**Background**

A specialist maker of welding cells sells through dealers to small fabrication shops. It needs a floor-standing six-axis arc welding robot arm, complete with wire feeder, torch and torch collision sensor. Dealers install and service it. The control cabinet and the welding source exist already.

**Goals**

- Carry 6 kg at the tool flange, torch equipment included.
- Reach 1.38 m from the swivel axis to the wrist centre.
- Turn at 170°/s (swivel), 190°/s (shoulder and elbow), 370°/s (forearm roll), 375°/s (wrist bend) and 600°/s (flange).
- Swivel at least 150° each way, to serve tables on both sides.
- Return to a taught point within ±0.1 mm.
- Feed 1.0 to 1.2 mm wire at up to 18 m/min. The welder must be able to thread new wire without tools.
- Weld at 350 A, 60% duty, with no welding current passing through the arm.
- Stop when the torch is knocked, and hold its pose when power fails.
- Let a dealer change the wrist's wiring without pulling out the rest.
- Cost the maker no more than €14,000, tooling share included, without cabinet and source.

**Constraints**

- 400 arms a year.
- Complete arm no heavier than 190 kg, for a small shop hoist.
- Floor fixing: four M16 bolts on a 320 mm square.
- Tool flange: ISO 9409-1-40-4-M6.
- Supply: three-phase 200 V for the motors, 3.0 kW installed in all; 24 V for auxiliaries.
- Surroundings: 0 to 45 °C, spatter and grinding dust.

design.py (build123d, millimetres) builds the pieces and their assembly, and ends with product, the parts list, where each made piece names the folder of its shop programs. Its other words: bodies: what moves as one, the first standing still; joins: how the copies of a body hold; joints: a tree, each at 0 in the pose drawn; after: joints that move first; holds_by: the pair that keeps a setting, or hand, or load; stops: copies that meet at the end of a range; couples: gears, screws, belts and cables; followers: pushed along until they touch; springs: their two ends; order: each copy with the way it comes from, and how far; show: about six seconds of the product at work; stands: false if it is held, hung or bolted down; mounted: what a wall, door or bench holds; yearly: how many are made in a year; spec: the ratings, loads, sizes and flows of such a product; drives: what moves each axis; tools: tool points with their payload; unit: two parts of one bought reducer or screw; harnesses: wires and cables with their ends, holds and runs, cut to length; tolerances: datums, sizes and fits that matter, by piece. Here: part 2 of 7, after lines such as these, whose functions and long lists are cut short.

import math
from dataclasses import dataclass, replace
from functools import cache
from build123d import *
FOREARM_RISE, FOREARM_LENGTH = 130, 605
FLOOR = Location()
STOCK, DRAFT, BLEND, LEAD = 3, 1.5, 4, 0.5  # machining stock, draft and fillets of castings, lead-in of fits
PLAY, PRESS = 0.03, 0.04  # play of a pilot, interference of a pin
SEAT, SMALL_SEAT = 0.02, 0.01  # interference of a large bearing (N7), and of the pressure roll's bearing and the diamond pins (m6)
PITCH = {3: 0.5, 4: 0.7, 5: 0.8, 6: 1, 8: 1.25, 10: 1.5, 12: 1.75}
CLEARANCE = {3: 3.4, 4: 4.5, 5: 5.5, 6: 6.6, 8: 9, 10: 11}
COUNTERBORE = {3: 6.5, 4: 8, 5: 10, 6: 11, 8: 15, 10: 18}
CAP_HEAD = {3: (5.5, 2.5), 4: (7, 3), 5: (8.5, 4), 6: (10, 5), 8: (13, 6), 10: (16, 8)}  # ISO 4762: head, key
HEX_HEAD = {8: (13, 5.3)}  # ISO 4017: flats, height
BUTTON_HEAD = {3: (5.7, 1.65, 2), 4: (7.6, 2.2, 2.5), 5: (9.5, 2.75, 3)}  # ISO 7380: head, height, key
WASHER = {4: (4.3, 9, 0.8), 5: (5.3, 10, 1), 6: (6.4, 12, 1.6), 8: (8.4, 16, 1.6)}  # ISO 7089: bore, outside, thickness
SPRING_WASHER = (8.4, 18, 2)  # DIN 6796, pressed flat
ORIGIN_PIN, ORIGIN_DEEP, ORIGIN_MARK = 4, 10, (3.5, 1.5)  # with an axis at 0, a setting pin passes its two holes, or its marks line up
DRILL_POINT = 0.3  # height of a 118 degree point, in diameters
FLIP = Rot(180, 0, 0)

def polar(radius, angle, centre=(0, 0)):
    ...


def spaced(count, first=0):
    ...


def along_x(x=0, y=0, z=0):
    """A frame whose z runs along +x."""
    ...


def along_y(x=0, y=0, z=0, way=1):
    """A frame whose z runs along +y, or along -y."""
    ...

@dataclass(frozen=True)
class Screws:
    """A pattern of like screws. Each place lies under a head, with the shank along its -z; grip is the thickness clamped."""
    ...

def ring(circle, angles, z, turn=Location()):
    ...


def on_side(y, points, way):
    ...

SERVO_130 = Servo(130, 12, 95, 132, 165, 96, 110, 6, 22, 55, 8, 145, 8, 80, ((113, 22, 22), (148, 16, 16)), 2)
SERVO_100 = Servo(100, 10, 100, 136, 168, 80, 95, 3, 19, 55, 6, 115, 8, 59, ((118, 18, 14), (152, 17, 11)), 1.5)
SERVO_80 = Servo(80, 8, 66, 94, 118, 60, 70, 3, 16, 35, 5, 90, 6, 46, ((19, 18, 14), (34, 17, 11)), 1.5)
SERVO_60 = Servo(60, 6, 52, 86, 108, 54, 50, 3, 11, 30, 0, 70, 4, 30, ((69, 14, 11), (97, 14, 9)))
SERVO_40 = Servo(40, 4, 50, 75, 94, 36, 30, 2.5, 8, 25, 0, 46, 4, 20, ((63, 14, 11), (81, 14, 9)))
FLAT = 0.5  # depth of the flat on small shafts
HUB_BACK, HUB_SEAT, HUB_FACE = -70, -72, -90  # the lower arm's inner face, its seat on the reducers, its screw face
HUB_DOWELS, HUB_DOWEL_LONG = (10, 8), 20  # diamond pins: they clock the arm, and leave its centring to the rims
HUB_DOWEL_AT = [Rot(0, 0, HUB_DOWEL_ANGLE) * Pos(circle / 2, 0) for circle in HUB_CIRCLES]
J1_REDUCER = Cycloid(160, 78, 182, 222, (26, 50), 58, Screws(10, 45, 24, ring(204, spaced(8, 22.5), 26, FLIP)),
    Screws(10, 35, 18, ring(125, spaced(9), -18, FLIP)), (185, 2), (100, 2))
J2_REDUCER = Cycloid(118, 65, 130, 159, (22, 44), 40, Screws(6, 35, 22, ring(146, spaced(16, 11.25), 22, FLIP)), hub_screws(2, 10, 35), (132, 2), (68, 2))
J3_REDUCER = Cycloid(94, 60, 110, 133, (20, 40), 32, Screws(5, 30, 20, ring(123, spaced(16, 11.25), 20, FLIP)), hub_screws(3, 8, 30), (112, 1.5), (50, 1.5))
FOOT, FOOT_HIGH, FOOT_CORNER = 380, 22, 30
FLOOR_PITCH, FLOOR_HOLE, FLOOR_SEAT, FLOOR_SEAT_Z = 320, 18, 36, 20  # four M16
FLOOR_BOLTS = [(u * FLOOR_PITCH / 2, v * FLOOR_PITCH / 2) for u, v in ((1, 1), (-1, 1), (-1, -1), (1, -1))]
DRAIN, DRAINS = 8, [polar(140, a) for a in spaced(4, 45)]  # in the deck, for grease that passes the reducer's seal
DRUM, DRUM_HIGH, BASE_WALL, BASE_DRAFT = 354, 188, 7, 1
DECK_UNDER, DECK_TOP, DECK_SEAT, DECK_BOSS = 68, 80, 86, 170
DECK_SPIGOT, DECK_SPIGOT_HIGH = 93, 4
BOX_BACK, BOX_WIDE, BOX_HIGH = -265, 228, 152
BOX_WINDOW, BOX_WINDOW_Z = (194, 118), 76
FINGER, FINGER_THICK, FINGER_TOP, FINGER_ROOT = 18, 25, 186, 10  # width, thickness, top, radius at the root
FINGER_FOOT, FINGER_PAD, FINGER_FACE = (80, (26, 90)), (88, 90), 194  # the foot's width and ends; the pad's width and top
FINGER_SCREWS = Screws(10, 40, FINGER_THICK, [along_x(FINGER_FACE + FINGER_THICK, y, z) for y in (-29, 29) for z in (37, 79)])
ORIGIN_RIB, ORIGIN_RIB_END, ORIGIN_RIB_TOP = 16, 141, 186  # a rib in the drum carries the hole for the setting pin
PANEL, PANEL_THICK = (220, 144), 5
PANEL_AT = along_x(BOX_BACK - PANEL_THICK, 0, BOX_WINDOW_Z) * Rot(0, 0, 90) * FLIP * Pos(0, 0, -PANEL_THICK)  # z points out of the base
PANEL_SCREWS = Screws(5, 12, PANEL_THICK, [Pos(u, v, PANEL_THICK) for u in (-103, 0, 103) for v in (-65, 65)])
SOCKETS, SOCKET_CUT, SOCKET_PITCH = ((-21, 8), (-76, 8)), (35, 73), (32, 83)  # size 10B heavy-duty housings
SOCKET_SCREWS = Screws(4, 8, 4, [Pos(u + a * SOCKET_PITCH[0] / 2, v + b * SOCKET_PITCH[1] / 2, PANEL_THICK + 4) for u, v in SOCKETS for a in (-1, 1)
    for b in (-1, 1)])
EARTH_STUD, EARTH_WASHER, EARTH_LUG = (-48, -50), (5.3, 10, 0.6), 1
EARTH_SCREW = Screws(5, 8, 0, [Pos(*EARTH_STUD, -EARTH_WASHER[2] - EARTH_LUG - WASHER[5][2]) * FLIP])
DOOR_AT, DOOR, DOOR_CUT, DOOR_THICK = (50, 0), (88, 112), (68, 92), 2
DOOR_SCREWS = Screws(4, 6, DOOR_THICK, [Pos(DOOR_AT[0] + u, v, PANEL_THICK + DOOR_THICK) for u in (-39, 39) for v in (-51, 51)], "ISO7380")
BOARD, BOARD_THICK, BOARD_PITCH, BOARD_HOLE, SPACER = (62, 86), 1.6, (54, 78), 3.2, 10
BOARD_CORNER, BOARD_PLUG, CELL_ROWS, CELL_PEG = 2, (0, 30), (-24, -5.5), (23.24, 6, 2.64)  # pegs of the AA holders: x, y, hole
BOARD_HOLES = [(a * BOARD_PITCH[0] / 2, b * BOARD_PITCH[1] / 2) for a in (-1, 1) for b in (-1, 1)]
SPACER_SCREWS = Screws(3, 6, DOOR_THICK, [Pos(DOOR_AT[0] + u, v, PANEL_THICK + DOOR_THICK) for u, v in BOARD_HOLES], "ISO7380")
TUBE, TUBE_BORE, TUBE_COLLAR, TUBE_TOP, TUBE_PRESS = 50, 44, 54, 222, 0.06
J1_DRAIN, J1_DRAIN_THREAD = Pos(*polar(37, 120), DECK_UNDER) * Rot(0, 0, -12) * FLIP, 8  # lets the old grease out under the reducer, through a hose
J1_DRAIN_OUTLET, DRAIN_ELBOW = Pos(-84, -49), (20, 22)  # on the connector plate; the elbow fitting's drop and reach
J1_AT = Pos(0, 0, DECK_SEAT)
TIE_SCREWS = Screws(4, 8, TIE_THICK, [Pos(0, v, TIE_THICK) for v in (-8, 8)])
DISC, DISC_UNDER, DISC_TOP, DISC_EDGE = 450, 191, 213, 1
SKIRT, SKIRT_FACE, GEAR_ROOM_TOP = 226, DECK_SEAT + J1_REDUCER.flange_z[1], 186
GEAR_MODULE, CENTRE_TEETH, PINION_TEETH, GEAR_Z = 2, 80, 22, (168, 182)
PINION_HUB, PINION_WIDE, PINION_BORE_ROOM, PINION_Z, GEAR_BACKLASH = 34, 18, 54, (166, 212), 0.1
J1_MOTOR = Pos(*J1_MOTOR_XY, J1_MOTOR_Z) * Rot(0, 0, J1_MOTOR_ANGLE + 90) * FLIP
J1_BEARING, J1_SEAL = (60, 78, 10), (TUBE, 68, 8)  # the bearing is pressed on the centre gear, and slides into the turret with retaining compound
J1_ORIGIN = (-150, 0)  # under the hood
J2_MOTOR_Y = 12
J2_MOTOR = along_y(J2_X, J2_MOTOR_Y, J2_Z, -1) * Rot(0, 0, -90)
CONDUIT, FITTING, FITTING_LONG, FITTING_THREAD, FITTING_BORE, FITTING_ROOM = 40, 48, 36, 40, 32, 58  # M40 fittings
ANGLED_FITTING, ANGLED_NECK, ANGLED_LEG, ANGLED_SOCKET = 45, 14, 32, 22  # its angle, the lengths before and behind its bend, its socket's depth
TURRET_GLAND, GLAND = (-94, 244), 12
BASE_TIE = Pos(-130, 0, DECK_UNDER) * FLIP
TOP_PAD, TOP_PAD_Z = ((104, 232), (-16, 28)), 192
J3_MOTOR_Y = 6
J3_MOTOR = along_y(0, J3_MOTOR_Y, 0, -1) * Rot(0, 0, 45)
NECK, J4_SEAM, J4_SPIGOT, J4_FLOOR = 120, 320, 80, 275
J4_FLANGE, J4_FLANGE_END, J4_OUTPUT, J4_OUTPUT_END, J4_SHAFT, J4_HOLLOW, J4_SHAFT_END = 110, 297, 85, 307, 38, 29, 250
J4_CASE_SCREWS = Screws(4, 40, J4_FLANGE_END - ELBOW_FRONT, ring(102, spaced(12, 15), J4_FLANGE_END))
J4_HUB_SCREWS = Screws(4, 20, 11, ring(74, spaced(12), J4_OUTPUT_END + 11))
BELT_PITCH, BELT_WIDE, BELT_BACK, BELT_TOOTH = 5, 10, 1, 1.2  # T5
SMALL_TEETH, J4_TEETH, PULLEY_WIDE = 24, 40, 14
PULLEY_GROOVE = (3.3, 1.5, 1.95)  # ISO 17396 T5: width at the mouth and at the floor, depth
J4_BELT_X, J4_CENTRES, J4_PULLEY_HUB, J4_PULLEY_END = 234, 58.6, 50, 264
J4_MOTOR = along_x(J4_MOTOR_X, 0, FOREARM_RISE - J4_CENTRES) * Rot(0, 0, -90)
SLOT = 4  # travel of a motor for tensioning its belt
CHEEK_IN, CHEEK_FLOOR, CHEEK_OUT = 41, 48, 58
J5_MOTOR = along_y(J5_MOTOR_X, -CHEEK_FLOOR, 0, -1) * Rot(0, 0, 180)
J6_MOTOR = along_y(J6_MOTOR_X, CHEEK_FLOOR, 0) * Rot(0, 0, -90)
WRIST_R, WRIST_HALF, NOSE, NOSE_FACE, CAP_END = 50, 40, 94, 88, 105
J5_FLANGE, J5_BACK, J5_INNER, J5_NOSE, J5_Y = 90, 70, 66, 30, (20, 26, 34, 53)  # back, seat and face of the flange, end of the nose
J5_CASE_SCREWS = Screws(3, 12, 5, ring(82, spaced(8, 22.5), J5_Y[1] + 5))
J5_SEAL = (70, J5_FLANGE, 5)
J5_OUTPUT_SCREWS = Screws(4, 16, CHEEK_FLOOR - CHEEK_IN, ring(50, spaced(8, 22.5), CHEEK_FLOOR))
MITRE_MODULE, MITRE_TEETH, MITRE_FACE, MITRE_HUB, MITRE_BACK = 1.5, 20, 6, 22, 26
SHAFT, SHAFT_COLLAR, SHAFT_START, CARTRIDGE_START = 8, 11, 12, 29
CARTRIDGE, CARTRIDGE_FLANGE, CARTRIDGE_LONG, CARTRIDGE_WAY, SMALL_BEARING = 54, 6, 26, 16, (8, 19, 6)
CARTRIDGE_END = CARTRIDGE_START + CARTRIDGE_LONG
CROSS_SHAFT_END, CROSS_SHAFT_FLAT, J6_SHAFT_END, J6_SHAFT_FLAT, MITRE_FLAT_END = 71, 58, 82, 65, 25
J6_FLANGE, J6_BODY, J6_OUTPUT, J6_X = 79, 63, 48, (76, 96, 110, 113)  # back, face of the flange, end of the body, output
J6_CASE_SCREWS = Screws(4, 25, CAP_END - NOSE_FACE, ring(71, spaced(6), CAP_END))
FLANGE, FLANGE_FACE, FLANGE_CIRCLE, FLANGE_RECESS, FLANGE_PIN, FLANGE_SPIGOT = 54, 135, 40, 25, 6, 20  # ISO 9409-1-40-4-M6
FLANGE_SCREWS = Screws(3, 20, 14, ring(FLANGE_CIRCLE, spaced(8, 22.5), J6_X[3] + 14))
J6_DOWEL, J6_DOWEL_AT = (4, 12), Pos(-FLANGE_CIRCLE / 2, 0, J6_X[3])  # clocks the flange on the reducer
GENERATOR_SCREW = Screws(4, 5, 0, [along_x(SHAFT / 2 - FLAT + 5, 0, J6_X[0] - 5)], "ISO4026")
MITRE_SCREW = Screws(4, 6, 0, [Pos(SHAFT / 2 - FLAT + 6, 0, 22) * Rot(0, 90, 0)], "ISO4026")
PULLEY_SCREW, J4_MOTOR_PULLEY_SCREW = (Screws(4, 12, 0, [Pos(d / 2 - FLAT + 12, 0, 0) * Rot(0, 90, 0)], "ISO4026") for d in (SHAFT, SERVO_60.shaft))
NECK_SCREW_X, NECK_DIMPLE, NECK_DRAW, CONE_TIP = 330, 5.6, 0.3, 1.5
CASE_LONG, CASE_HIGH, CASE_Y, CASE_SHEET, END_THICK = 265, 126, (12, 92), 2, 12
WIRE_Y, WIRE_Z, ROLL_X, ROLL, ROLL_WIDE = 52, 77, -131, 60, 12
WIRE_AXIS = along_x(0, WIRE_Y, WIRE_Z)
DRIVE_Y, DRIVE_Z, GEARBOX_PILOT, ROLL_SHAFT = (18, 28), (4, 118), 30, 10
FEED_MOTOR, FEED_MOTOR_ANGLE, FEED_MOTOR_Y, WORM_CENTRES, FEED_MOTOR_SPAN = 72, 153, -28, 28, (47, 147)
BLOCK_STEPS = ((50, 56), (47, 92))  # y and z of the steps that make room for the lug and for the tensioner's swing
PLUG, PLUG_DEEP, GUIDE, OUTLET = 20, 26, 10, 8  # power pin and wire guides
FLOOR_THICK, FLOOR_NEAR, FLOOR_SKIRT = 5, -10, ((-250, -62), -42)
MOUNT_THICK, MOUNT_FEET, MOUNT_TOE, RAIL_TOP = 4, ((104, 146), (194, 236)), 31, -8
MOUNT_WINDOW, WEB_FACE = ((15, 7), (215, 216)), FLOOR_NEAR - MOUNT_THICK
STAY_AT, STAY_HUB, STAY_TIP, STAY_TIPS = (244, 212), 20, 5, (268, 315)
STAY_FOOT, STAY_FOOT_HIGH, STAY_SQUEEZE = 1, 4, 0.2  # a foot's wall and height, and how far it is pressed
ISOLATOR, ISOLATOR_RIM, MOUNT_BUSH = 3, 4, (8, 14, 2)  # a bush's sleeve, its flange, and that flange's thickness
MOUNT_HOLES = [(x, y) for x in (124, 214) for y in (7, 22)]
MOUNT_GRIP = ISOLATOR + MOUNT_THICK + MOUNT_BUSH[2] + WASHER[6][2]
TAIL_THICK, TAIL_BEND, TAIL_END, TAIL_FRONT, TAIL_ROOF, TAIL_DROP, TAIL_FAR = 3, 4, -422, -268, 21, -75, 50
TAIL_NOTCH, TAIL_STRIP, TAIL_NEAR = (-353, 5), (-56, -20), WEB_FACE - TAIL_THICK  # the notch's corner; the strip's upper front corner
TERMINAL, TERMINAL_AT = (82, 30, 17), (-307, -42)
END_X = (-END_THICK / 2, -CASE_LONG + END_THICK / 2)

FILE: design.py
FLOOR_SCREWS = Screws(5, 16, FLOOR_THICK, [Pos(x, y, -FLOOR_THICK) * FLIP for x in END_X for y in (50 if x > -100 else 38, 68)])
SUNK = 6  # the screws in the end plates have their heads sunk in the laminate; the torch plug covers the two that are live
DRIVE_SCREWS = Screws(4, 16, END_THICK - SUNK,
    [along_x(x, sum(DRIVE_Y) / 2, z) * turn * Pos(0, 0, -SUNK) for x, turn in ((0, Location()), (-CASE_LONG, FLIP)) for z in (30, 104)])
BLOCK_SCREWS = Screws(4, 16, END_THICK - SUNK, [along_x(-SUNK, 37, WIRE_Z + v) for v in (-9, 9)])
PLUG_SCREWS = Screws(4, 16, 8, [WIRE_AXIS * p for p in ring(58, (0, 180), 8)])
POWER_PIN_SCREW = Screws(6, 8, 0, on_side(WIRE_Y + PLUG / 2 + 8, [(-31, WIRE_Z)], 1), "ISO4026")
OUTLET_SCREW = Screws(4, 12, 0, on_side(WIRE_Y + OUTLET / 2 + 12, [(-56, WIRE_Z)], 1), "ISO4026")
MOUNT_SCREWS = Screws(6, 25, MOUNT_GRIP, [Pos(*at, TOP_PAD_Z + MOUNT_GRIP) for at in MOUNT_HOLES])
SKIRT_SCREWS = Screws(6, 20, TAIL_THICK + MOUNT_THICK + FLOOR_THICK, on_side(TAIL_NEAR, [(x, -31) for x in (-86, -181, -238)], -1))
TERMINAL_SCREWS = Screws(6, 20, 12, on_side(WEB_FACE - 12, [(TERMINAL_AT[0] + u, TERMINAL_AT[1]) for u in (-29, 29)], -1))
LUG_THICK, THIN_NUT, FULL_NUT, STUD_POCKET = 3, 4, 6.8, (22, 13.2, 9)  # the pocket holds the terminal bolt's head against turning
TERMINAL_FACE = along_y(TERMINAL_AT[0], TAIL_NEAR - TERMINAL[2], TERMINAL_AT[1], -1)
STAY_Y = FLOOR_NEAR + FULL_NUT  # a nut holds the stay off the bracket, over the housing's crown
STAY_BOLT = Screws(8, 30, WASHER[8][2] + MOUNT_THICK, on_side(WEB_FACE - WASHER[8][2], [STAY_AT], -1), "ISO4017")
STAY_FEET = [Pos(x, STAY_Y + MOUNT_THICK / 2, FOREARM_RISE + NECK / 2 + STAY_FOOT - STAY_SQUEEZE) for x in STAY_TIPS]
# A stud with room for the supply cable's lug on top of the feeder's; the lugs are clamped between two nuts, with no laminate between
TERMINAL_BOLT = Screws(8, 30, TERMINAL[2] - STUD_POCKET[2], [TERMINAL_FACE * Pos(0, 0, STUD_POCKET[2] - TERMINAL[2]) * FLIP], "ISO4017")
TERMINAL_LUG = TERMINAL_FACE * Pos(0, 0, THIN_NUT + WASHER[8][2])
LUG_PALM, LUG_BARREL, LUG_SPAN = 20, 18, (16, 38)  # the barrel's ends, from the stud
BLOCK_LUG = along_y(-42, BLOCK_STEPS[0][0], 44) * Rot(0, 0, 90)  # inside the case
CABLE_LUGS = [TERMINAL_LUG, BLOCK_LUG]
TERMINAL_CAP = (90, 27, 30, 2.5)  # a rubber hood over the live stud and both lugs: length, width, height, wall
BLOCK_BOLT = Screws(8, 20, LUG_THICK + SPRING_WASHER[2], [BLOCK_LUG * Pos(0, 0, LUG_THICK + SPRING_WASHER[2])])
VALVE_AT = along_x(TAIL_END + TAIL_THICK, 16, -18) * Rot(0, 0, 90)  # x points to the near side, y down
VALVE_BODY, VALVE_CORE, VALVE_COIL, VALVE_COIL_Z = (22, 26, 19), 12, 34, (20, 52)
VALVE_PORT = (24, 8, 26)  # the elbows' distance from the middle, the ports' height, and the outlet's mouth
VALVE_INLET, VALVE_ELBOW = Pos(VALVE_PORT[0], -8, VALVE_PORT[1]) * Rot(90, 0, 0), (9, 19)  # the inlet turns up, to a swivel elbow: its rise and reach
VALVE_SCREWS = Screws(4, 10, TAIL_THICK, [Pos(0, v, -TAIL_THICK) * FLIP for v in (-8, 8)])
BLOCK_GAS = (-20, 60)
# The welding lead and the gas hose come up through the floor: the hole, the grommet's bore, and the place
GROMMETS = ((22, 16, Pos(BLOCK_LUG.position.X, BLOCK_STEPS[0][0] + LUG_BARREL / 2 + 0.5)), (11, 6.5, Pos(*BLOCK_GAS)))
GAS_INLET = along_x(TAIL_END + TAIL_THICK, 12, -51) * FLIP
# Pairs of slots take cable ties: one in a tab under the tail's strip, two in the floor
TIE_SLOT, TIE_SLOT_PITCH, TIE_TAB, FEEDER_TIE, FLOOR_TIE, MOTOR_TIE = (7, 4), 10, 20, (-84, -51), (-110, 22), (-85, 52)
FEED_MOTOR_AXIS = along_y(ROLL_X, FEED_MOTOR_Y, WIRE_Z - ROLL / 2, -1) * Rot(0, 0, FEED_MOTOR_ANGLE) * Pos(0, -WORM_CENTRES) * along_x()
SOCKET_HIGH, PLUG_END = 6, 265
FEED_GROMMET = FEED_MOTOR_AXIS * Pos(28, 0, FEED_MOTOR_SPAN[0] - 5) * FLIP * Rot(0, 0, 90)  # the motor's leads come out here
VALVE_SOCKET, PLUG_SOCKET, SENSOR_SOCKET = Pos(0, 0, VALVE_COIL_Z[1]), Rot(0, 0, 155) * along_x(24, 0, 16), along_y(38, -12, 205, -1)

J1_MOTOR_SCREWS, J2_MOTOR_SCREWS, J3_MOTOR_SCREWS = SERVO_100.screws(25).on(J1_MOTOR), SERVO_130.screws(30).on(J2_MOTOR), SERVO_80.screws(16).on(J3_MOTOR)
J4_MOTOR_SCREWS, J5_MOTOR_SCREWS, J6_MOTOR_SCREWS = SERVO_60.screws(10).on(J4_MOTOR), SERVO_40.screws(8).on(J5_MOTOR), SERVO_40.screws(8).on(J6_MOTOR)


def key_screw(s, m, length):
    """The set screw that stands on a motor's key."""
    return Screws(m, length, 0, [Pos(s.shaft / 2 + 0.4 * s.key + length, 0, 16) * Rot(0, 90, 0)], "ISO4026")


PINION_SCREW, J2_GEAR_SCREW, J3_GEAR_SCREW = key_screw(SERVO_100, 6, 6), key_screw(SERVO_130, 4, 5), key_screw(SERVO_80, 4, 5)


# ================================================================ features
def cornered(points):
    """An outline in which each point with a third number is chamfered by it."""
    out = []
    for k, (u, v, *cut) in enumerate(points):
        here = Vector(u, v)
        ways = [(Vector(*points[n][:2]) - here).normalized() for n in (k - 1, (k + 1) % len(points))] if cut else [Vector()]
        out += [tuple(here + way * (cut[0] if cut else 0))[:2] for way in ways]
    return out


def outline(points, plane=Plane.XY):
    """A sketch through points; each point with a third number is rounded by it."""
    area = sum(a[0] * b[1] - a[1] * b[0] for a, b in zip(points, [*points[1:], points[0]]))
    with BuildSketch(plane) as sketch:
        Polygon(*[p[:2] for p in points[:: 1 if area > 0 else -1]], align=None)
        for u, v, *radius in points:
            if radius:
                fillet(sketch.vertices().sort_by_distance((u, v, 0))[0], radius[0])
    return sketch.sketch


def between(u, v, radius=0, plane=Plane.XY):
    """A rectangle from u[0] to u[1] and v[0] to v[1]."""
    return outline([(a, b, radius)[: 3 if radius else 2] for a, b in ((u[0], v[0]), (u[1], v[0]), (u[1], v[1]), (u[0], v[1]))], plane)


def centred(size, radius=0, at=(0, 0), plane=Plane.XY):
    return between(*[(c - s / 2, c + s / 2) for c, s in zip(at, size)], radius, plane)


def oval(long, radius, plane):
    with BuildSketch(plane) as sketch:
        with Locations((-long / 2, 0)):
            SlotCenterToCenter(long, 2 * radius)
    return sketch.sketch


def disc(d, plane, at=(0, 0)):
    with BuildSketch(plane) as sketch:
        with Locations(at):
            Circle(d / 2)
    return sketch.sketch


def block(x, y, z, mode=Mode.ADD):
    with Locations((min(x), min(y), min(z))):
        Box(*(abs(b - a) for a, b in (x, y, z)), align=Align.MIN, mode=mode)


def turn(profile, places=(FLOOR,), mode=Mode.ADD):
    """Revolves a profile of (diameter, z) or (diameter, z, chamfer) about the z of each place."""
    with BuildPart(mode=Mode.PRIVATE) as round_part:
        revolve(outline(cornered([(d / 2, *rest) for d, *rest in profile]), Plane.XZ), Axis.Z)
    with Locations(*places):
        add(round_part.part, mode=mode)


def rod(d, z0, z1, places=(FLOOR,), mode=Mode.ADD):
    turn([(0, z0), (d, z0), (d, z1), (0, z1)], places, mode)


def hole(d, z0, z1, places=(FLOOR,)):
    rod(d, z0, z1, places, Mode.SUBTRACT)


def bore(steps, place=FLOOR):
    """A stepped bore of (diameter, from, to), with a lead-in at the mouth of each step."""
    profile = [(0, steps[0][1])]
    for d, a, b in steps:
        profile += [(d + 2 * LEAD, a), (d, a + math.copysign(LEAD, b - a)), (d, b)]
    turn([*profile, (0, steps[-1][2])], [place], Mode.SUBTRACT)


def blind(d, depth, places):
    turn([(0, 0), (d, 0), (d, -depth), (0, -depth - DRILL_POINT * d)], places, Mode.SUBTRACT)


def clear(screws, sink=0):
    """Clearance holes, with counterbores that reach sink above the seats."""
    d, head = CLEARANCE[screws.m], COUNTERBORE[screws.m]
    top = [(0, sink), (head, sink), (head, 0)] if sink else [(0, 0)]
    turn([*top, (d, 0), (d, -screws.grip), (0, -screws.grip)], screws.places, Mode.SUBTRACT)


def tap(screws, through=0):
    """Tapped holes: through that thickness, or blind with the tap drill's run-out."""
    m, top = screws.m, -screws.grip
    if through:
        return hole(m, top - through, top, screws.places)
    core, end = round(m - PITCH[m], 1), top - screws.depth
    floor = end - math.ceil(2.5 * PITCH[m])
    turn([(0, top), (m, top), (m, end), (core, end), (core, floor), (0, floor - DRILL_POINT * core)], screws.places, Mode.SUBTRACT)


def port(plugs, long):
    """Grease ports: tapped for their plugs, and drilled on to that depth."""
    hole(plugs.m, -plugs.depth, 0, plugs.places)
    hole(round(plugs.m - PITCH[plugs.m], 1), -long, 0, plugs.places)


def wedge(angle, span, plane, inset=0, radius=0):
    """An outline from x = span[0] to span[1], whose flanks lie so far inside two radial lines at that angle to x."""
    half = lambda x: abs(x) * math.tan(math.radians(angle)) - inset
    return outline([(x, way * half(x), radius)[: 3 if radius else 2] for x, way in zip((*span, *span[::-1]), (-1, -1, 1, 1))], plane)


def slots(screws, angle=0):
    with BuildSketch(*[Plane(p) for p in screws.places]) as sketch:
        SlotCenterToCenter(SLOT, CLEARANCE[screws.m], rotation=angle)
    extrude(sketch.sketch, -screws.grip, mode=Mode.SUBTRACT)


def ring_groove(size, z, way):
    """A face groove for an O-ring, which it squeezes by a quarter."""
    middle, wide, deep = size[0] + size[1], 1.35 * size[1], 0.75 * size[1] * way
    turn([(middle - wide, z), (middle + wide, z), (middle + wide, z + deep), (middle - wide, z + deep)], mode=Mode.SUBTRACT)


def strip(points, thick, plane, radius=None):
    """The section of a bent sheet. Its outer corners are the points, with the metal on their left; bends have the thickness as inner radius, unless another is given."""
    inner, outer = radius or thick, (radius or thick) + thick
    line = [Vector(*p) for p in points]
    ways = [(b - a).normalized() for a, b in zip(line, line[1:])]
    left = [Vector(-w.Y, w.X) for w in ways]
    one, other = [points[0]], [tuple(line[0] + left[0] * thick)[:2]]
    for p, a, b in zip(line[1:], left, left[1:]):
        radii = (outer, inner) if a.cross(b).Z > 0 else (inner, outer)
        one.append((p.X, p.Y, radii[0]))
        other.append((*tuple(p + (a + b) * (thick / (1 + a.dot(b))))[:2], radii[1]))
    return outline([*one, points[-1], tuple(line[-1] + left[-1] * thick)[:2], *other[::-1]], plane)


def teeth(module, count, plane):
    """An involute wheel with a gap on +x."""
    pitch_r, tip = module * count / 2, module * (count + 2)
    base_r, root_r = pitch_r * math.cos(math.radians(20)), pitch_r - 1.25 * module
    involute = lambda r: math.tan(t := math.acos(min(base_r / r, 1))) - t
    half = lambda r: math.degrees((math.pi * module / 2 - GEAR_BACKLASH) / (2 * pitch_r) + involute(pitch_r) - involute(r))
    start = max(base_r, root_r)
    radii = (start, (start + tip / 2) / 2, tip / 2)
    with BuildSketch(plane) as sketch:
        with BuildLine():
            for middle in spaced(count, 180 / count):
                for way in (-1, 1):
                    ThreePointArc(*[polar(r, middle + way * half(r)) for r in radii])
                    if start > root_r:
                        Line(*[polar(r, middle + way * half(start)) for r in (root_r, start)])
                ThreePointArc(*[polar(tip / 2, middle + way * half(tip / 2)) for way in (-1, 0, 1)])
                ThreePointArc(*[polar(root_r, middle + t) for t in (half(start), 180 / count, 360 / count - half(start))])
        make_face()
    return sketch.sketch


def pulley_d(count):
    return round(count * BELT_PITCH / math.pi - 0.85, 2)


def pulley_outline(count):
    """With a groove on +x."""
    tip, (mouth, floor, deep) = pulley_d(count) / 2, PULLEY_GROOVE
    groove = [(tip, -mouth), (tip - deep, -floor), (tip - deep, floor), (tip, mouth)]
    return [polar(r, middle + math.degrees(wide / 2 / r)) for middle in spaced(count) for r, wide in groove]


def pulley_teeth(count, z):
    return outline(pulley_outline(count), Plane.XY.offset(z))


def flat(d, z0, z1):
    block((d / 2 - FLAT, d), (-d, d), (z0, z1), Mode.SUBTRACT)


def keyway_depth(d, wide):
    """DIN 6885: from the axis to the floor of a hub's keyway."""
    return d / 2 + 0.4 * wide + 0.3


def keyway(d, wide, z0, z1, mode=Mode.SUBTRACT):
    """The key, or its way in a hub."""
    block((0, keyway_depth(d, wide) - (0.3 if mode == Mode.ADD else 0)), (-wide / 2, wide / 2), (z0, z1), mode)


def socket(place):
    """The socket of a sealed M8 plug."""
    turn([(0, -2), (8, -2), (8, SOCKET_HIGH, LEAD), (5.5, SOCKET_HIGH), (5.5, SOCKET_HIGH / 2), (0, SOCKET_HIGH / 2)], [place])


def hexagon(flats, z0, z1, mode=Mode.ADD):
    with BuildSketch(Plane.XY.offset(z0)) as sketch:
        RegularPolygon(flats / 2, 6, major_radius=False)
    extrude(sketch.sketch, z1 - z0, mode=mode)


def edges_at(part, axis, value):
    return part.edges().filter_by(lambda e: all(abs((e @ t).dot(axis.direction) - value) < 1e-4 for t in (0, 0.3, 1)))


def blend(body, radius, where=lambda p: True):
    """Fillets those inside corners of a casting whose middle lies where it says."""
    normals = {}
    for face in body.faces():
        for edge in face.edges().filter_by(lambda e: where(e @ 0.5)):
            normals.setdefault(edge, []).append(face.normal_at(edge @ 0.5))
    fillet([edge for edge, n in normals.items() if n[0].get_angle(n[-1]) > 25 and body.part.is_inside(edge @ 0.5 + (n[0] - n[-1]) * 0.2)], radius)


# ================================================================ standard parts
@cache
def make_screw(standard, m, length):
    tip = min(0.12 * m, 0.6)
    shank = [(0, -length), (m, -length, tip), (m, 0)]
    with BuildPart() as screw:
        if standard == "ISO4762":
            head, key = CAP_HEAD[m]
            turn([*shank, (head, 0), (head, m, m / 10), (0, m)])
            hexagon(key, 0.45 * m, m, Mode.SUBTRACT)
        elif standard == "ISO7380":
            head, high, key = BUTTON_HEAD[m]
            turn([*shank, (head, 0), (head, 0.15 * high), (0.9 * head, 0.4 * high), (0.7 * head, 0.75 * high), (1.25 * key, high), (0, high)])
            hexagon(key, 0.35 * high, high, Mode.SUBTRACT)
        elif standard == "ISO4017":
            turn([*shank, (0, 0)])
            hexagon(HEX_HEAD[m][0], 0, HEX_HEAD[m][1])
        else:
            point = [(0, -length), (CONE_TIP, -length), (m, (m - CONE_TIP) / 2 - length), (m, 0)]
            turn([*(point if standard == "ISO4027" else shank), (0, 0)])
            hexagon(m / 2, -0.39 * min(length, 1.5 * m), 0, Mode.SUBTRACT)
    return screw.part


@cache
def make_dowel(d, length):
    with BuildPart() as dowel:
        turn([(0, 0), (d, 0, d / 10), (d, length, d / 10), (0, length)])
    return dowel.part


def make_diamond_pin(d):
    """Its shank lies under z = 0; its head is relieved along x, and bears on two narrow lands."""
    half, land = HUB_DOWEL_LONG / 2, d / 5
    with BuildPart() as pin:
        turn([(0, -half), (d + SMALL_SEAT, -half, d / 10), (d + SMALL_SEAT, 0), (d - PLAY, 0), (d - PLAY, half, d / 10), (0, half)])
        for hand in (1, -1):
            relief = [(land / 2, d / 2), (0.4 * d, 0), (land / 2, -d / 2), (d, -d / 2), (d, d / 2)]
            extrude(outline([(hand * u, v) for u, v in relief]), half, dir=(0, 0, 1), mode=Mode.SUBTRACT)
    return pin.part


@cache
def make_inner_ring(size):
    d, outside, wide = size
    with BuildPart() as inner:
        turn([(d, 0), (d + 0.32 * (outside - d), 0), (d + 0.32 * (outside - d), wide), (d, wide)])
    return inner.part


@cache
def make_outer_ring(size):
    """With the balls and seals."""
    d, outside, wide = size
    gap, land = d + 0.32 * (outside - d) + 0.1, outside - 0.3 * (outside - d)
    with BuildPart() as outer:
        turn([(gap, 0.3), (land, 0.3), (land, 0), (outside, 0, 0.3), (outside, wide, 0.3), (land, wide), (land, wide - 0.3), (gap, wide - 0.3)])
    return outer.part


@cache
def make_o_ring(size):
    with BuildPart() as o_ring:
        Torus((size[0] + size[1]) / 2, size[1] / 2)
    return o_ring.part


@cache
def make_lip_seal(size):
    d, outside, wide = size
    with BuildPart() as seal:
        turn([(outside, 0), (outside, wide), (d + 2, wide), (d + 2, 4), (d, 2), (d + 2, 0.5), (d + 5, 0.5), (d + 5, wide - 2), (outside - 4, wide - 2),
            (outside - 4, 0)])
    return seal.part


@cache
def make_gland():
    with BuildPart() as gland:
        turn([(0, -8), (12, -8), (12, 5.5), (16.7, 5.5), (16.7, 16), (12, 22), (0, 22)])
        hexagon(15, 0, 3.5)
        hole(7, -8, 22)
    return gland.part


def make_conduit_fitting():
    with BuildPart() as fitting:
        turn([(FITTING_BORE, -12, 1), (FITTING_THREAD, -12, 1), (FITTING_THREAD, 0), (FITTING, 0), (FITTING, 12, 1), (FITTING - 3, 12), (FITTING - 3, 16),
            (FITTING, 16, 1),
              (FITTING, FITTING_LONG, 1.5), (CONDUIT + 0.4, FITTING_LONG), (CONDUIT + 0.4, 12), (FITTING_BORE, 12)])
    return fitting.part


def angled_leg(frame=FLOOR):
    """The frame in an angled fitting's bend; z runs out through its socket."""
    return frame * Pos(0, 0, ANGLED_NECK) * Rot(0, ANGLED_FITTING, 0)


def make_angled_fitting():
    body, floor, bend = FITTING - 3, ANGLED_LEG - ANGLED_SOCKET, Pos(0, 0, ANGLED_NECK)
    with BuildPart() as fitting:
        turn([(0, -12), (FITTING_THREAD, -12, 1), (FITTING_THREAD, 0), (FITTING, 0), (FITTING, 4, 1), (body, 4), (body, ANGLED_NECK), (0, ANGLED_NECK)])
        turn([(0, 0), (body, 0), (body, floor + 2), (FITTING, floor + 2, 1), (FITTING, ANGLED_LEG, 1.5), (0, ANGLED_LEG)], [angled_leg()])
        with Locations(bend):
            Sphere(body / 2 + 0.2)
            Sphere(FITTING_BORE / 2 + 0.2, mode=Mode.SUBTRACT)
        hole(FITTING_BORE, -12, ANGLED_NECK)
        turn([(0, 0), (FITTING_BORE, 0), (FITTING_BORE, floor), (CONDUIT + 0.4, floor), (CONDUIT + 0.4, ANGLED_LEG), (0, ANGLED_LEG)], [angled_leg()],
            Mode.SUBTRACT)
    return fitting.part


@cache
def make_lock_nut(thread, flats, high):
    with BuildPart() as nut:
        hexagon(flats, -high, 0)
        hole(thread, -high, 0)
    return nut.part


@cache
def make_nut(m, flats, high, collar=0):
    """With the collar of a nylon insert, if it has one."""
    with BuildPart() as nut:
        hexagon(flats, 0, high)
        if collar:
            turn([(0, high), (0.94 * flats, high), (0.8 * flats, high + collar), (0, high + collar)])
        hole(m, 0, high + collar)
    return nut.part


@cache
def make_washer(size):
    inside, outside, thick = size
    with BuildPart() as washer:
        turn([(inside, 0), (outside, 0), (outside, thick), (inside, thick)])
    return washer.part


def make_serrated_washer():
    inside, outside, thick = EARTH_WASHER
    with BuildPart() as washer:
        turn([(inside, 0), (outside, 0), (outside, -thick), (inside, -thick)])
        hole(1.4, -thick, 0, ring(outside, spaced(12), 0))
    return washer.part


@cache
def make_mount_bush():
    sleeve, flange, thick = MOUNT_BUSH
    with BuildPart() as bush:
        turn([(6.2, thick), (flange, thick), (flange, 0), (sleeve, 0), (sleeve, -MOUNT_THICK + 0.2), (6.2, -MOUNT_THICK + 0.2)])
    return bush.part


@cache
def make_push_in():
    with BuildPart() as push_in:
        turn([(0, -5), (5, -5), (5, 0), (11, 0), (11, 16), (9, 16), (9, 18), (12, 18), (12, 20), (0, 20)])
        hexagon(11, 0, 6)
        hole(2.5, -5, 20)
    return push_in.part


def make_drain_fitting():
    """A swivel elbow; the hose leaves toward -x."""
    drop, mouth = DRAIN_ELBOW
    branch = [along_x(0, 0, drop) * FLIP]
    with BuildPart() as fitting:
        turn([(0, -5), (J1_DRAIN_THREAD, -5), (J1_DRAIN_THREAD, 0), (11, 0), (11, drop + 7, 1), (0, drop + 7)])
        hexagon(11, 0, 6)
        turn([(0, 0), (10, 0), (13, 8), (13, mouth - 4), (11, mouth - 4), (11, mouth - 2), (14, mouth - 2), (14, mouth), (0, mouth)], branch)
        hole(5, -5, drop + 2)
        hole(5, 0, mouth, branch)
    return fitting.part


def make_bulkhead(wall, long, capped=False):
    with BuildPart() as bulkhead:
        turn([(0, -16), (10, -16), (10, -8), (GLAND, -8), (GLAND, long, 1), (0, long)])
        hexagon(15, wall, wall + 6)
        hole(4, -16, long)
        if capped:
            hexagon(15, long - 6, long + 2)
    return bulkhead.part


@cache
def make_spacer():
    with BuildPart() as spacer:
        hexagon(5.5, 0, SPACER)
        hole(3, 0, SPACER)
    return spacer.part


@cache
def make_panel_connector():
    with BuildPart() as connector:
        extrude(centred((43, 93), 4), 4)
        extrude(centred((40, 74), 5), 28)
        rod(6, -26, 26, [along_x(0, v, 16) for v in (-22, 22)])
        extrude(centred((34, 66), 3), -10)
        extrude(centred((34, 66), 3, plane=Plane.XY.offset(22)), 6, mode=Mode.SUBTRACT)
        hole(2.4, 16, 22, [Pos(4.6 * (u - 2.5), 7.5 * (v - 3)) for u in range(6) for v in range(7)])
        hole(CLEARANCE[4], 0, 4, [Pos(a * SOCKET_PITCH[0] / 2, b * SOCKET_PITCH[1] / 2) for a in (-1, 1) for b in (-1, 1)])
    return connector.part


# ================================================================ motors and reducers (bought)
def servo_section(s, z):
    with BuildSketch(Plane.XY.offset(z)) as sketch:
        Rectangle(s.frame, s.frame)
        with PolarLocations(s.circle / 2 - CAP_HEAD[s.m][0] / 2 - 0.5 + s.frame / 4, 4, 45):
            RectangleRounded(s.frame / 2, s.frame / 2, s.m, mode=Mode.SUBTRACT)
    return sketch.sketch


def servo_sockets(s, z0, z1):
    for behind, wide, high in s.sockets:
        if z0 < behind < z1:
            round_socket = wide == high
            size = (wide, high), (wide - 3.6, high - 3.6)
            for (u, v), start, mode in zip(size, (0.4 * s.cap, s.mouth - 3), (Mode.ADD, Mode.SUBTRACT)):
                if round_socket:
                    rod(u, start, s.mouth, [along_x(z=-behind)], mode)
                else:
                    block((start, s.mouth), (-u / 2, u / 2), (-behind - v / 2, -behind + v / 2), mode)


@cache
def make_servo_stator(s):
    with BuildPart() as stator:
        extrude(centred((s.frame, s.frame), s.frame / 10), -s.flange)
        extrude(servo_section(s, -s.flange), s.flange - s.stator)
        turn([(0, 0), (s.pilot - PLAY, 0), (s.pilot - PLAY, s.pilot_high, LEAD), (0, s.pilot_high)])
        servo_sockets(s, 0, s.stator)
        hole(s.shaft + 0.1, -s.stator, s.pilot_high)
        hole(0.55 * s.frame + 1, -s.stator + 4, -s.flange - 4)
        clear(s.screws(0))
    return stator.part


@cache
def make_servo_brake(s):
    with BuildPart() as brake:
        extrude(servo_section(s, -s.stator), s.stator - s.brake)
        chamfer(edges_at(brake, Axis.Z, -s.stator), 0.5)
        servo_sockets(s, s.stator, s.brake)
        hole(s.shaft + 0.1, -s.brake, -s.stator)
        hole(0.65 * s.frame + 1, -s.brake + 5, -s.brake + 10)
    return brake.part


@cache
def make_servo_encoder(s):
    with BuildPart() as encoder:
        turn([(0, -s.brake), (s.cap, -s.brake), (s.cap, -s.length, s.cap / 20), (0, -s.length)])
        servo_sockets(s, s.brake, s.length)
        hole(s.shaft + 0.1, -s.brake - 6, -s.brake)
        hole(0.5 * s.cap + 1, -s.brake - 10, -s.brake - 6)
    return encoder.part


@cache
def make_servo_rotor(s):
    """Shaft, magnets, brake disc and code disc."""
    with BuildPart() as rotor:
        turn([(0, -s.brake - 9), (s.shaft, -s.brake - 9), (s.shaft, s.shaft_length, LEAD), (0, s.shaft_length)])
        rod(0.55 * s.frame, -s.stator + 4.1, -s.flange - 4.1)
        rod(0.65 * s.frame, -s.brake + 5.5, -s.brake + 9.5)
        rod(0.5 * s.cap, -s.brake - 9, -s.brake - 7)
        if s.key:
            keyway(s.shaft, s.key, s.pilot_high + 6, s.shaft_length - 4, Mode.ADD)
        else:
            flat(s.shaft, 7, s.shaft_length)
    return rotor.part


@cache
def make_cycloid_case(n):
    r = (J1_REDUCER, J2_REDUCER, J3_REDUCER)[n - 1]
    (z0, z1), inside = r.flange_z, r.carrier + 0.2
    with BuildPart() as case:
        turn([(inside, 8), (r.pilot, 8, 1), (r.pilot, z0), (r.flange, z0, 0.5), (r.flange, z1, 0.5), (r.pilot - PLAY, z1), (r.pilot - PLAY, r.length - 6, 1),
            (inside, r.length - 6),
              (inside, z1), (inside + 6, z1), (inside + 6, z0), (inside, z0)])
        clear(r.case_screws)
        ring_groove(r.case_ring, z1, -1)
    return case.part


@cache
def make_cycloid_carrier(n):
    """With the cranks, the two cycloid discs and the main bearings."""
    r = (J1_REDUCER, J2_REDUCER, J3_REDUCER)[n - 1]
    z0, z1 = r.flange_z
    with BuildPart() as carrier:
        turn([(r.bore, 0), (r.carrier - PLAY, 0, LEAD), (r.carrier - PLAY, z0 + 0.1), (r.carrier + 6, z0 + 0.1), (r.carrier + 6, z1 - 0.1),
            (r.carrier, z1 - 0.1), (r.carrier, r.length, 1), (r.bore, r.length)])
        if n == 1:
            hole(DECK_SPIGOT + PLAY, 0, DECK_SPIGOT_HIGH + 1)
            hole(66, 40, r.length)
        else:
            hole(HUB_DOWELS[n - 2], 0, HUB_DOWEL_LONG / 2, [HUB_DOWEL_AT[n - 2]])
        tap(r.carrier_screws)
        ring_groove(r.carrier_ring, 0, 1)
    return carrier.part


@cache
def make_input_gear(n):
    """The reducer's input gear on the motor's shaft, in the motor's frame."""
    r, s, y, screw = ((J2_REDUCER, SERVO_130, J2_MOTOR_Y, J2_GEAR_SCREW), (J3_REDUCER, SERVO_80, J3_MOTOR_Y, J3_GEAR_SCREW))[n - 2]
    d, start, end = r.bore - 2, s.pilot_high + 2, y - HUB_SEAT - 3
    with BuildPart() as gear:
        turn([(0, start), (d, start, 1), (d, s.shaft_length + 3, 2), (12, s.shaft_length + 3), (12, end - 10), (0, end - 10)])
        extrude(teeth(1.25, 15, Plane.XY.offset(end - 10)), 10)
        hole(s.shaft, start, s.shaft_length)
        keyway(s.shaft, s.key, start, s.shaft_length)
        tap(replace(screw, grip=-1), through=6)
    return gear.part

def make_centre_gear():
    with BuildPart() as gear:
        extrude(teeth(GEAR_MODULE, CENTRE_TEETH, Plane.XY.offset(GEAR_Z[0])), GEAR_Z[1] - GEAR_Z[0])
        turn([(0, DECK_SEAT + 40.1), (65.8, DECK_SEAT + 40.1), (65.8, GEAR_Z[1]), (64, GEAR_Z[1]), (64, GEAR_ROOM_TOP), (J1_BEARING[0], GEAR_ROOM_TOP),
            (J1_BEARING[0], 195.5, LEAD), (0, 195.5)])
        hole(TUBE + 3, DECK_SEAT, DISC_TOP)
    return gear.part


def make_j4_case():
    with BuildPart() as case:
        turn([(J4_SHAFT + 0.2, J4_FLOOR - 6), (66, J4_FLOOR - 6), (66, J4_FLOOR), (J4_FLANGE - PLAY, J4_FLOOR, LEAD), (J4_FLANGE - PLAY, J4_FLANGE_END),
            (J4_OUTPUT + 0.2, J4_FLANGE_END),
              (J4_OUTPUT + 0.2, J4_FLOOR + 15), (J4_OUTPUT + 6.2, J4_FLOOR + 15), (J4_OUTPUT + 6.2, J4_FLOOR + 7), (J4_OUTPUT + 0.2, J4_FLOOR + 7),
              (J4_OUTPUT + 0.2, J4_FLOOR + 4), (J4_SHAFT + 0.2, J4_FLOOR + 4)])
        clear(J4_CASE_SCREWS)
    return case.part


def make_j4_output():
    with BuildPart() as output:
        turn([(62, J4_FLOOR + 4.1), (J4_OUTPUT, J4_FLOOR + 4.1), (J4_OUTPUT, J4_FLOOR + 7.1), (J4_OUTPUT + 6, J4_FLOOR + 7.1), (J4_OUTPUT + 6, J4_FLOOR + 14.9),
            (J4_OUTPUT, J4_FLOOR + 14.9),
              (J4_OUTPUT, J4_OUTPUT_END), (62, J4_OUTPUT_END), (62, J4_OUTPUT_END - 4), (J4_SHAFT + 0.2, J4_OUTPUT_END - 4), (J4_SHAFT + 0.2, J4_FLOOR + 18),
              (62, J4_FLOOR + 18)])
        tap(J4_HUB_SCREWS)
    return output.part


def make_j4_wave_generator():
    with BuildPart() as generator:
        turn([(J4_HOLLOW, J4_SHAFT_END), (J4_SHAFT, J4_SHAFT_END, LEAD), (J4_SHAFT, J4_FLOOR + 4.2), (61.8, J4_FLOOR + 4.2), (61.8, J4_FLOOR + 17.8),
            (J4_SHAFT, J4_FLOOR + 17.8), (J4_SHAFT, J4_OUTPUT_END - 5), (J4_HOLLOW, J4_OUTPUT_END - 5)])
        flat(J4_SHAFT, J4_SHAFT_END, J4_PULLEY_END)
    return generator.part


def make_j5_case():
    back, seat, face, _ = J5_Y
    with BuildPart() as case:
        turn([(0, back), (J5_BACK, back, LEAD), (J5_BACK, seat), (J5_FLANGE - PLAY, seat, LEAD), (J5_FLANGE - PLAY, face), (J5_INNER, face),
            (J5_INNER, face - 2), (J5_INNER + 6, face - 2), (J5_INNER + 6, seat + 2), (J5_INNER, seat + 2), (J5_INNER, back + 2), (0, back + 2)])
        clear(J5_CASE_SCREWS, 4)
    return case.part


def make_j5_output():
    back, seat, face, nose = J5_Y
    with BuildPart() as output:
        turn([(42, back + 2.1), (J5_INNER - 0.2, back + 2.1), (J5_INNER - 0.2, seat + 2.1), (J5_INNER + 5.8, seat + 2.1), (J5_INNER + 5.8, face - 2.1),
            (J5_INNER - 0.2, face - 2.1), (J5_INNER - 0.2, face + 0.2), (J5_SEAL[0], face + 0.2), (J5_SEAL[0], CHEEK_IN, LEAD),
              (J5_NOSE - PLAY, CHEEK_IN), (J5_NOSE - PLAY, nose, LEAD), (12.1, nose), (12.1, seat + 4), (42, seat + 4)])
        tap(J5_OUTPUT_SCREWS)
    return output.part


def make_j5_wave_generator():
    back, seat, _, _ = J5_Y
    with BuildPart() as generator:
        turn([(0, back + 2.2), (41.8, back + 2.2), (41.8, seat + 3.9), (12, seat + 3.9), (12, CARTRIDGE_END), (SHAFT, CARTRIDGE_END),
            (SHAFT, CROSS_SHAFT_END, LEAD), (0, CROSS_SHAFT_END)])
        flat(SHAFT, CROSS_SHAFT_FLAT, CROSS_SHAFT_END)
    return generator.part


def make_j6_case():
    back, face, end, _ = J6_X
    with BuildPart() as case:
        turn([(18.2, back), (CARTRIDGE - PLAY, back, LEAD), (CARTRIDGE - PLAY, NOSE_FACE), (J6_FLANGE, NOSE_FACE), (J6_FLANGE, face, LEAD), (J6_BODY, face),
            (J6_BODY, end, 1), (J6_OUTPUT + 0.2, end),
              (J6_OUTPUT + 0.2, end - 4), (J6_OUTPUT + 6.2, end - 4), (J6_OUTPUT + 6.2, end - 11), (J6_OUTPUT + 0.2, end - 11), (J6_OUTPUT + 0.2, back + 2),
              (18.2, back + 2)])
        clear(J6_CASE_SCREWS)
    return case.part


def make_j6_output():
    back, _, end, face = J6_X
    with BuildPart() as output:
        turn([(43, back + 2.1), (J6_OUTPUT, back + 2.1), (J6_OUTPUT, end - 10.9), (J6_OUTPUT + 6, end - 10.9), (J6_OUTPUT + 6, end - 4.1),
            (J6_OUTPUT, end - 4.1), (J6_OUTPUT, face),
              (FLANGE_SPIGOT, face), (FLANGE_SPIGOT, face - 4), (0, face - 4), (0, back + 12), (43, back + 12)])
        tap(FLANGE_SCREWS)
        hole(J6_DOWEL[0] + 0.02, -J6_DOWEL[1] / 2 - 1, 0, [J6_DOWEL_AT])
    return output.part


def make_j6_wave_generator():
    back = J6_X[0]
    with BuildPart() as generator:
        turn([(0, back - 10), (18, back - 10), (18, back + 2.2), (42.8, back + 2.2), (42.8, back + 11.8), (0, back + 11.8)])
        with BuildSketch(Plane.XY.offset(back - 10)):
            Circle(SHAFT / 2)
            with Locations((SHAFT - FLAT, 0)):
                Rectangle(SHAFT, SHAFT, mode=Mode.SUBTRACT)
        extrude(amount=J6_SHAFT_END + 1 - (back - 10), mode=Mode.SUBTRACT)
        tap(replace(GENERATOR_SCREW, grip=-1), through=6)
    return generator.part


@cache
def make_mitre_gear():
    """The apex of its pitch cone lies on the origin."""
    m, radius = MITRE_MODULE, MITRE_MODULE * MITRE_TEETH / 2
    cone = radius * math.sqrt(2)
    toe = 1 - MITRE_FACE / cone
    heel = Plane((radius, 0, radius), (1, 0, -1), (1, 0, 1))
    flank = [(-1.4 * m, 0.98 * m), (-0.5 * m, 0.87 * m), (0, 0.73 * m), (0.5 * m, 0.52 * m), (m, 0.27 * m)]
    tooth = [heel.from_local_coords((u, way * v)) for way in (1, -1) for u, v in flank[::way]]
    root = heel.from_local_coords((-1.2 * m, 0))
    with BuildPart() as gear:
        loft([Face(Wire.make_polygon([p * f for p in tooth])) for f in (toe, 1)], ruled=True, mode=Mode.ADD)
        one = gear.part
        with PolarLocations(0, MITRE_TEETH):
            add(one)
        turn([(0, root.Z * toe), (2 * root.X * toe - 0.1, root.Z * toe + 0.1), (2 * root.X - 0.1, root.Z - 0.1), (MITRE_HUB, root.Z + 2),
            (MITRE_HUB, MITRE_BACK, LEAD), (0, MITRE_BACK)])
        hole(SHAFT, 0, MITRE_BACK)
        tap(replace(MITRE_SCREW, grip=-2), through=9)
    return gear.part


@cache
def make_motor_pulley(shaft):
    with BuildPart() as pulley:
        extrude(pulley_teeth(SMALL_TEETH, -6.5), 13)
        for way in (-1, 1):
            turn([(0, way * 6.5), (43, way * 6.5), (43, way * 7.5), (36, way * 8), (0, way * 8)])
        hole(shaft, -8, 8)
        tap(replace(PULLEY_SCREW, grip=-4), through=17)
    return pulley.part


@cache
def make_belt(count, centres):
    """Round a wheel of count teeth on the origin and the motor's pulley on -x."""
    big, small = pulley_d(count) / 2, pulley_d(SMALL_TEETH) / 2
    slant = math.degrees(math.asin((big - small) / centres))
    with BuildPart() as belt:
        with BuildSketch(Plane.XY.offset(-BELT_WIDE / 2)):
            for extra, mode in ((BELT_BACK, Mode.ADD), (0, Mode.SUBTRACT)):
                with BuildLine():
                    front = ThreePointArc(*[polar(big + extra, a) for a in (-90 - slant, 0, 90 + slant)])
                    back = ThreePointArc(*[polar(small + extra, a, (-centres, 0)) for a in (90 + slant, 180, 270 - slant)])
                    Line(front @ 1, back @ 0)
                    Line(back @ 1, front @ 0)
                make_face(mode=mode)
            for way in (-1, 1):
                with Locations(Rot(0, 0, way * slant)):
                    with Locations(*[(-u, way * (big - BELT_TOOTH / 2 + 0.1)) for u in range(15, int(centres) - 11, BELT_PITCH)]):
                        Rectangle(2.2, BELT_TOOTH + 0.2)
        extrude(amount=BELT_WIDE)
    return belt.part


# ================================================================ base
@cache
def base_body():
    """The casting's outside, with its machining stock."""
    inner = DRUM - 2 * BASE_WALL - 2 * DRUM_HIGH * math.tan(math.radians(BASE_DRAFT))
    with BuildPart() as body:
        under = Plane.XY.offset(-STOCK)
        extrude(centred((FOOT, FOOT), FOOT_CORNER, plane=under), FOOT_HIGH + STOCK, taper=BASE_DRAFT)
        extrude(disc(DRUM, under), DRUM_HIGH + STOCK, taper=BASE_DRAFT)
        fillet(edges_at(body, Axis.Z, FOOT_HIGH).filter_by(lambda e: e.length > 1000), 5)
        extrude(between((BOX_BACK - 2 * STOCK, -100), (-BOX_WIDE / 2 - 2, BOX_WIDE / 2 + 2), plane=under), BOX_HIGH + STOCK, taper=BASE_DRAFT)
        fillet(edges_at(body, Axis.Z, BOX_HIGH).filter_by(Axis.X), 6)
        with BuildPart(mode=Mode.SUBTRACT):
            extrude(disc(inner, Plane.XY.offset(DRUM_HIGH)), DECK_TOP - DRUM_HIGH, taper=DRAFT)
            fillet(edges().sort_by(Axis.Z)[0], 6)
        extrude(between((-inner / 2 - 3, -ORIGIN_RIB_END + 2), (-ORIGIN_RIB / 2 - 2, ORIGIN_RIB / 2 + 2), 5, Plane.XY.offset(DECK_TOP - 1)),
            ORIGIN_RIB_TOP - DECK_TOP + 1, taper=BASE_DRAFT)
        extrude(disc(DECK_BOSS + 4, Plane.XY.offset(DECK_TOP)), DECK_SEAT + DECK_SPIGOT_HIGH + STOCK - DECK_TOP, taper=10)
        wide, top = FINGER_PAD
        extrude(between((inner / 2 - 1, FINGER_FACE + STOCK + 1), (-wide / 2 - 2, wide / 2 + 2), 4, under), top + STOCK, taper=BASE_DRAFT)
        blend(body, BLEND, lambda p: p.X < DECK_BOSS - 20 and (abs(p.Y) > ORIGIN_RIB or p.X > -ORIGIN_RIB_END + 10 or abs(p.Z - BOX_HIGH) < 0.1))
    return body.part


@cache
def base_room():
    """The cable room under the deck and the inside of the connector box."""
    inner = DRUM - 2 * BASE_WALL - 2
    with BuildPart() as room:
        with BuildPart():
            extrude(centred((BOX_HIGH - 2 * BASE_WALL, BOX_WIDE - 2 * BASE_WALL), 8, plane=Plane(along_x(BOX_BACK + 16, 0, BOX_HIGH / 2))), 130)
            turn([(0, DECK_UNDER), (DRUM - 2, DECK_UNDER), (DRUM - 6, DRUM_HIGH), (0, DRUM_HIGH)], mode=Mode.SUBTRACT)
            block((-140, 0), (-200, 200), (0, 200), Mode.SUBTRACT)
        extrude(centred(BOX_WINDOW[::-1], 10, plane=Plane(along_x(BOX_BACK - 40, 0, BOX_WINDOW_Z))), 57)
        turn([(0, -30), (inner, -30), (inner, DECK_UNDER, 6), (DECK_BOSS, DECK_UNDER), (DECK_BOSS - 8, DECK_UNDER - STOCK), (0, DECK_UNDER - STOCK)])
    return room.part


def make_base():
    with BuildPart() as base:
        add(base_body())
        add(base_room(), mode=Mode.SUBTRACT)
        block((-FOOT, FOOT), (-FOOT, FOOT), (-10, 0), Mode.SUBTRACT)
        block((BOX_BACK - 20, BOX_BACK), (-FOOT, FOOT), (0, 200), Mode.SUBTRACT)
        block((FINGER_FACE, FINGER_FACE + 20), (-FOOT, FOOT), (0, 200), Mode.SUBTRACT)
        top = DECK_SEAT + DECK_SPIGOT_HIGH
        turn([(0, top), (DECK_SPIGOT, top, LEAD), (DECK_SPIGOT, DECK_SEAT), (200, DECK_SEAT), (200, top + 10), (0, top + 10)], mode=Mode.SUBTRACT)
        hole(DECK_BOSS + 4, DECK_UNDER - 10, DECK_UNDER)
        bore([(TUBE, top, DECK_UNDER)])
        clear(J1_REDUCER.carrier_screws.on(J1_AT))
        hole(FLOOR_HOLE, 0, FOOT_HIGH, FLOOR_BOLTS)
        hole(FLOOR_SEAT, FLOOR_SEAT_Z, FOOT_HIGH + 5, FLOOR_BOLTS)
        hole(DRAIN, DECK_UNDER, DECK_TOP, DRAINS)
        hole(J1_DRAIN_THREAD, DECK_UNDER - top, 0, [J1_DRAIN])
        blind(ORIGIN_PIN, ORIGIN_DEEP, [Pos(*J1_ORIGIN, ORIGIN_RIB_TOP)])
        tap(FINGER_SCREWS)
        tap(PANEL_SCREWS.on(PANEL_AT))
        tap(TIE_SCREWS.on(BASE_TIE))
    return base.part


def make_stop_finger():
    wide, (low, high) = FINGER_FOOT
    half = [(low, wide / 2, 4), (high, wide / 2, 4), (high, FINGER / 2, FINGER_ROOT), (FINGER_TOP, FINGER / 2, 2)]
    with BuildPart() as finger:
        extrude(outline([*half, *((z, -y, r) for z, y, r in half[::-1])], Plane(along_x(FINGER_FACE))), FINGER_THICK)
        clear(FINGER_SCREWS)
    return finger.part


def make_connector_plate():
    with BuildPart() as plate:
        extrude(centred(PANEL, 6), PANEL_THICK)
        for size, at in ((SOCKET_CUT, SOCKETS[0]), (SOCKET_CUT, SOCKETS[1]), (DOOR_CUT, DOOR_AT)):
            extrude(centred(size, 3, at), PANEL_THICK, mode=Mode.SUBTRACT)
        clear(PANEL_SCREWS)
        tap(SOCKET_SCREWS, PANEL_THICK)
        tap(DOOR_SCREWS, PANEL_THICK)
        hole(EARTH_SCREW.m, 0, PANEL_THICK, [Pos(*EARTH_STUD)])
        hole(GLAND + 0.3, 0, PANEL_THICK, [J1_DRAIN_OUTLET])
    return plate.part


def make_battery_cover():
    with BuildPart() as cover:
        extrude(centred(DOOR, 5, DOOR_AT, Plane.XY.offset(PANEL_THICK)), DOOR_THICK)
        clear(DOOR_SCREWS)
        clear(SPACER_SCREWS)
    return cover.part


def make_battery_board():
    with BuildPart() as board:
        extrude(centred(BOARD, BOARD_CORNER), BOARD_THICK)
        hole(BOARD_HOLE, 0, BOARD_THICK, [Pos(*p) for p in BOARD_HOLES])
        hole(CELL_PEG[2], 0, BOARD_THICK, [Pos(way * CELL_PEG[0], row - way * CELL_PEG[1]) for row in CELL_ROWS for way in (-1, 1)])
    return board.part


def make_j1_cable_tube():
    top = DECK_SEAT + DECK_SPIGOT_HIGH
    with BuildPart() as tube:
        turn([(TUBE_BORE, DECK_UNDER, 1), (TUBE + TUBE_PRESS, DECK_UNDER, 1), (TUBE + TUBE_PRESS, top), (TUBE_COLLAR, top), (TUBE_COLLAR, top + 4),
            (TUBE, top + 4), (TUBE, TUBE_TOP, 1), (TUBE_BORE, TUBE_TOP, 1)])
    return tube.part
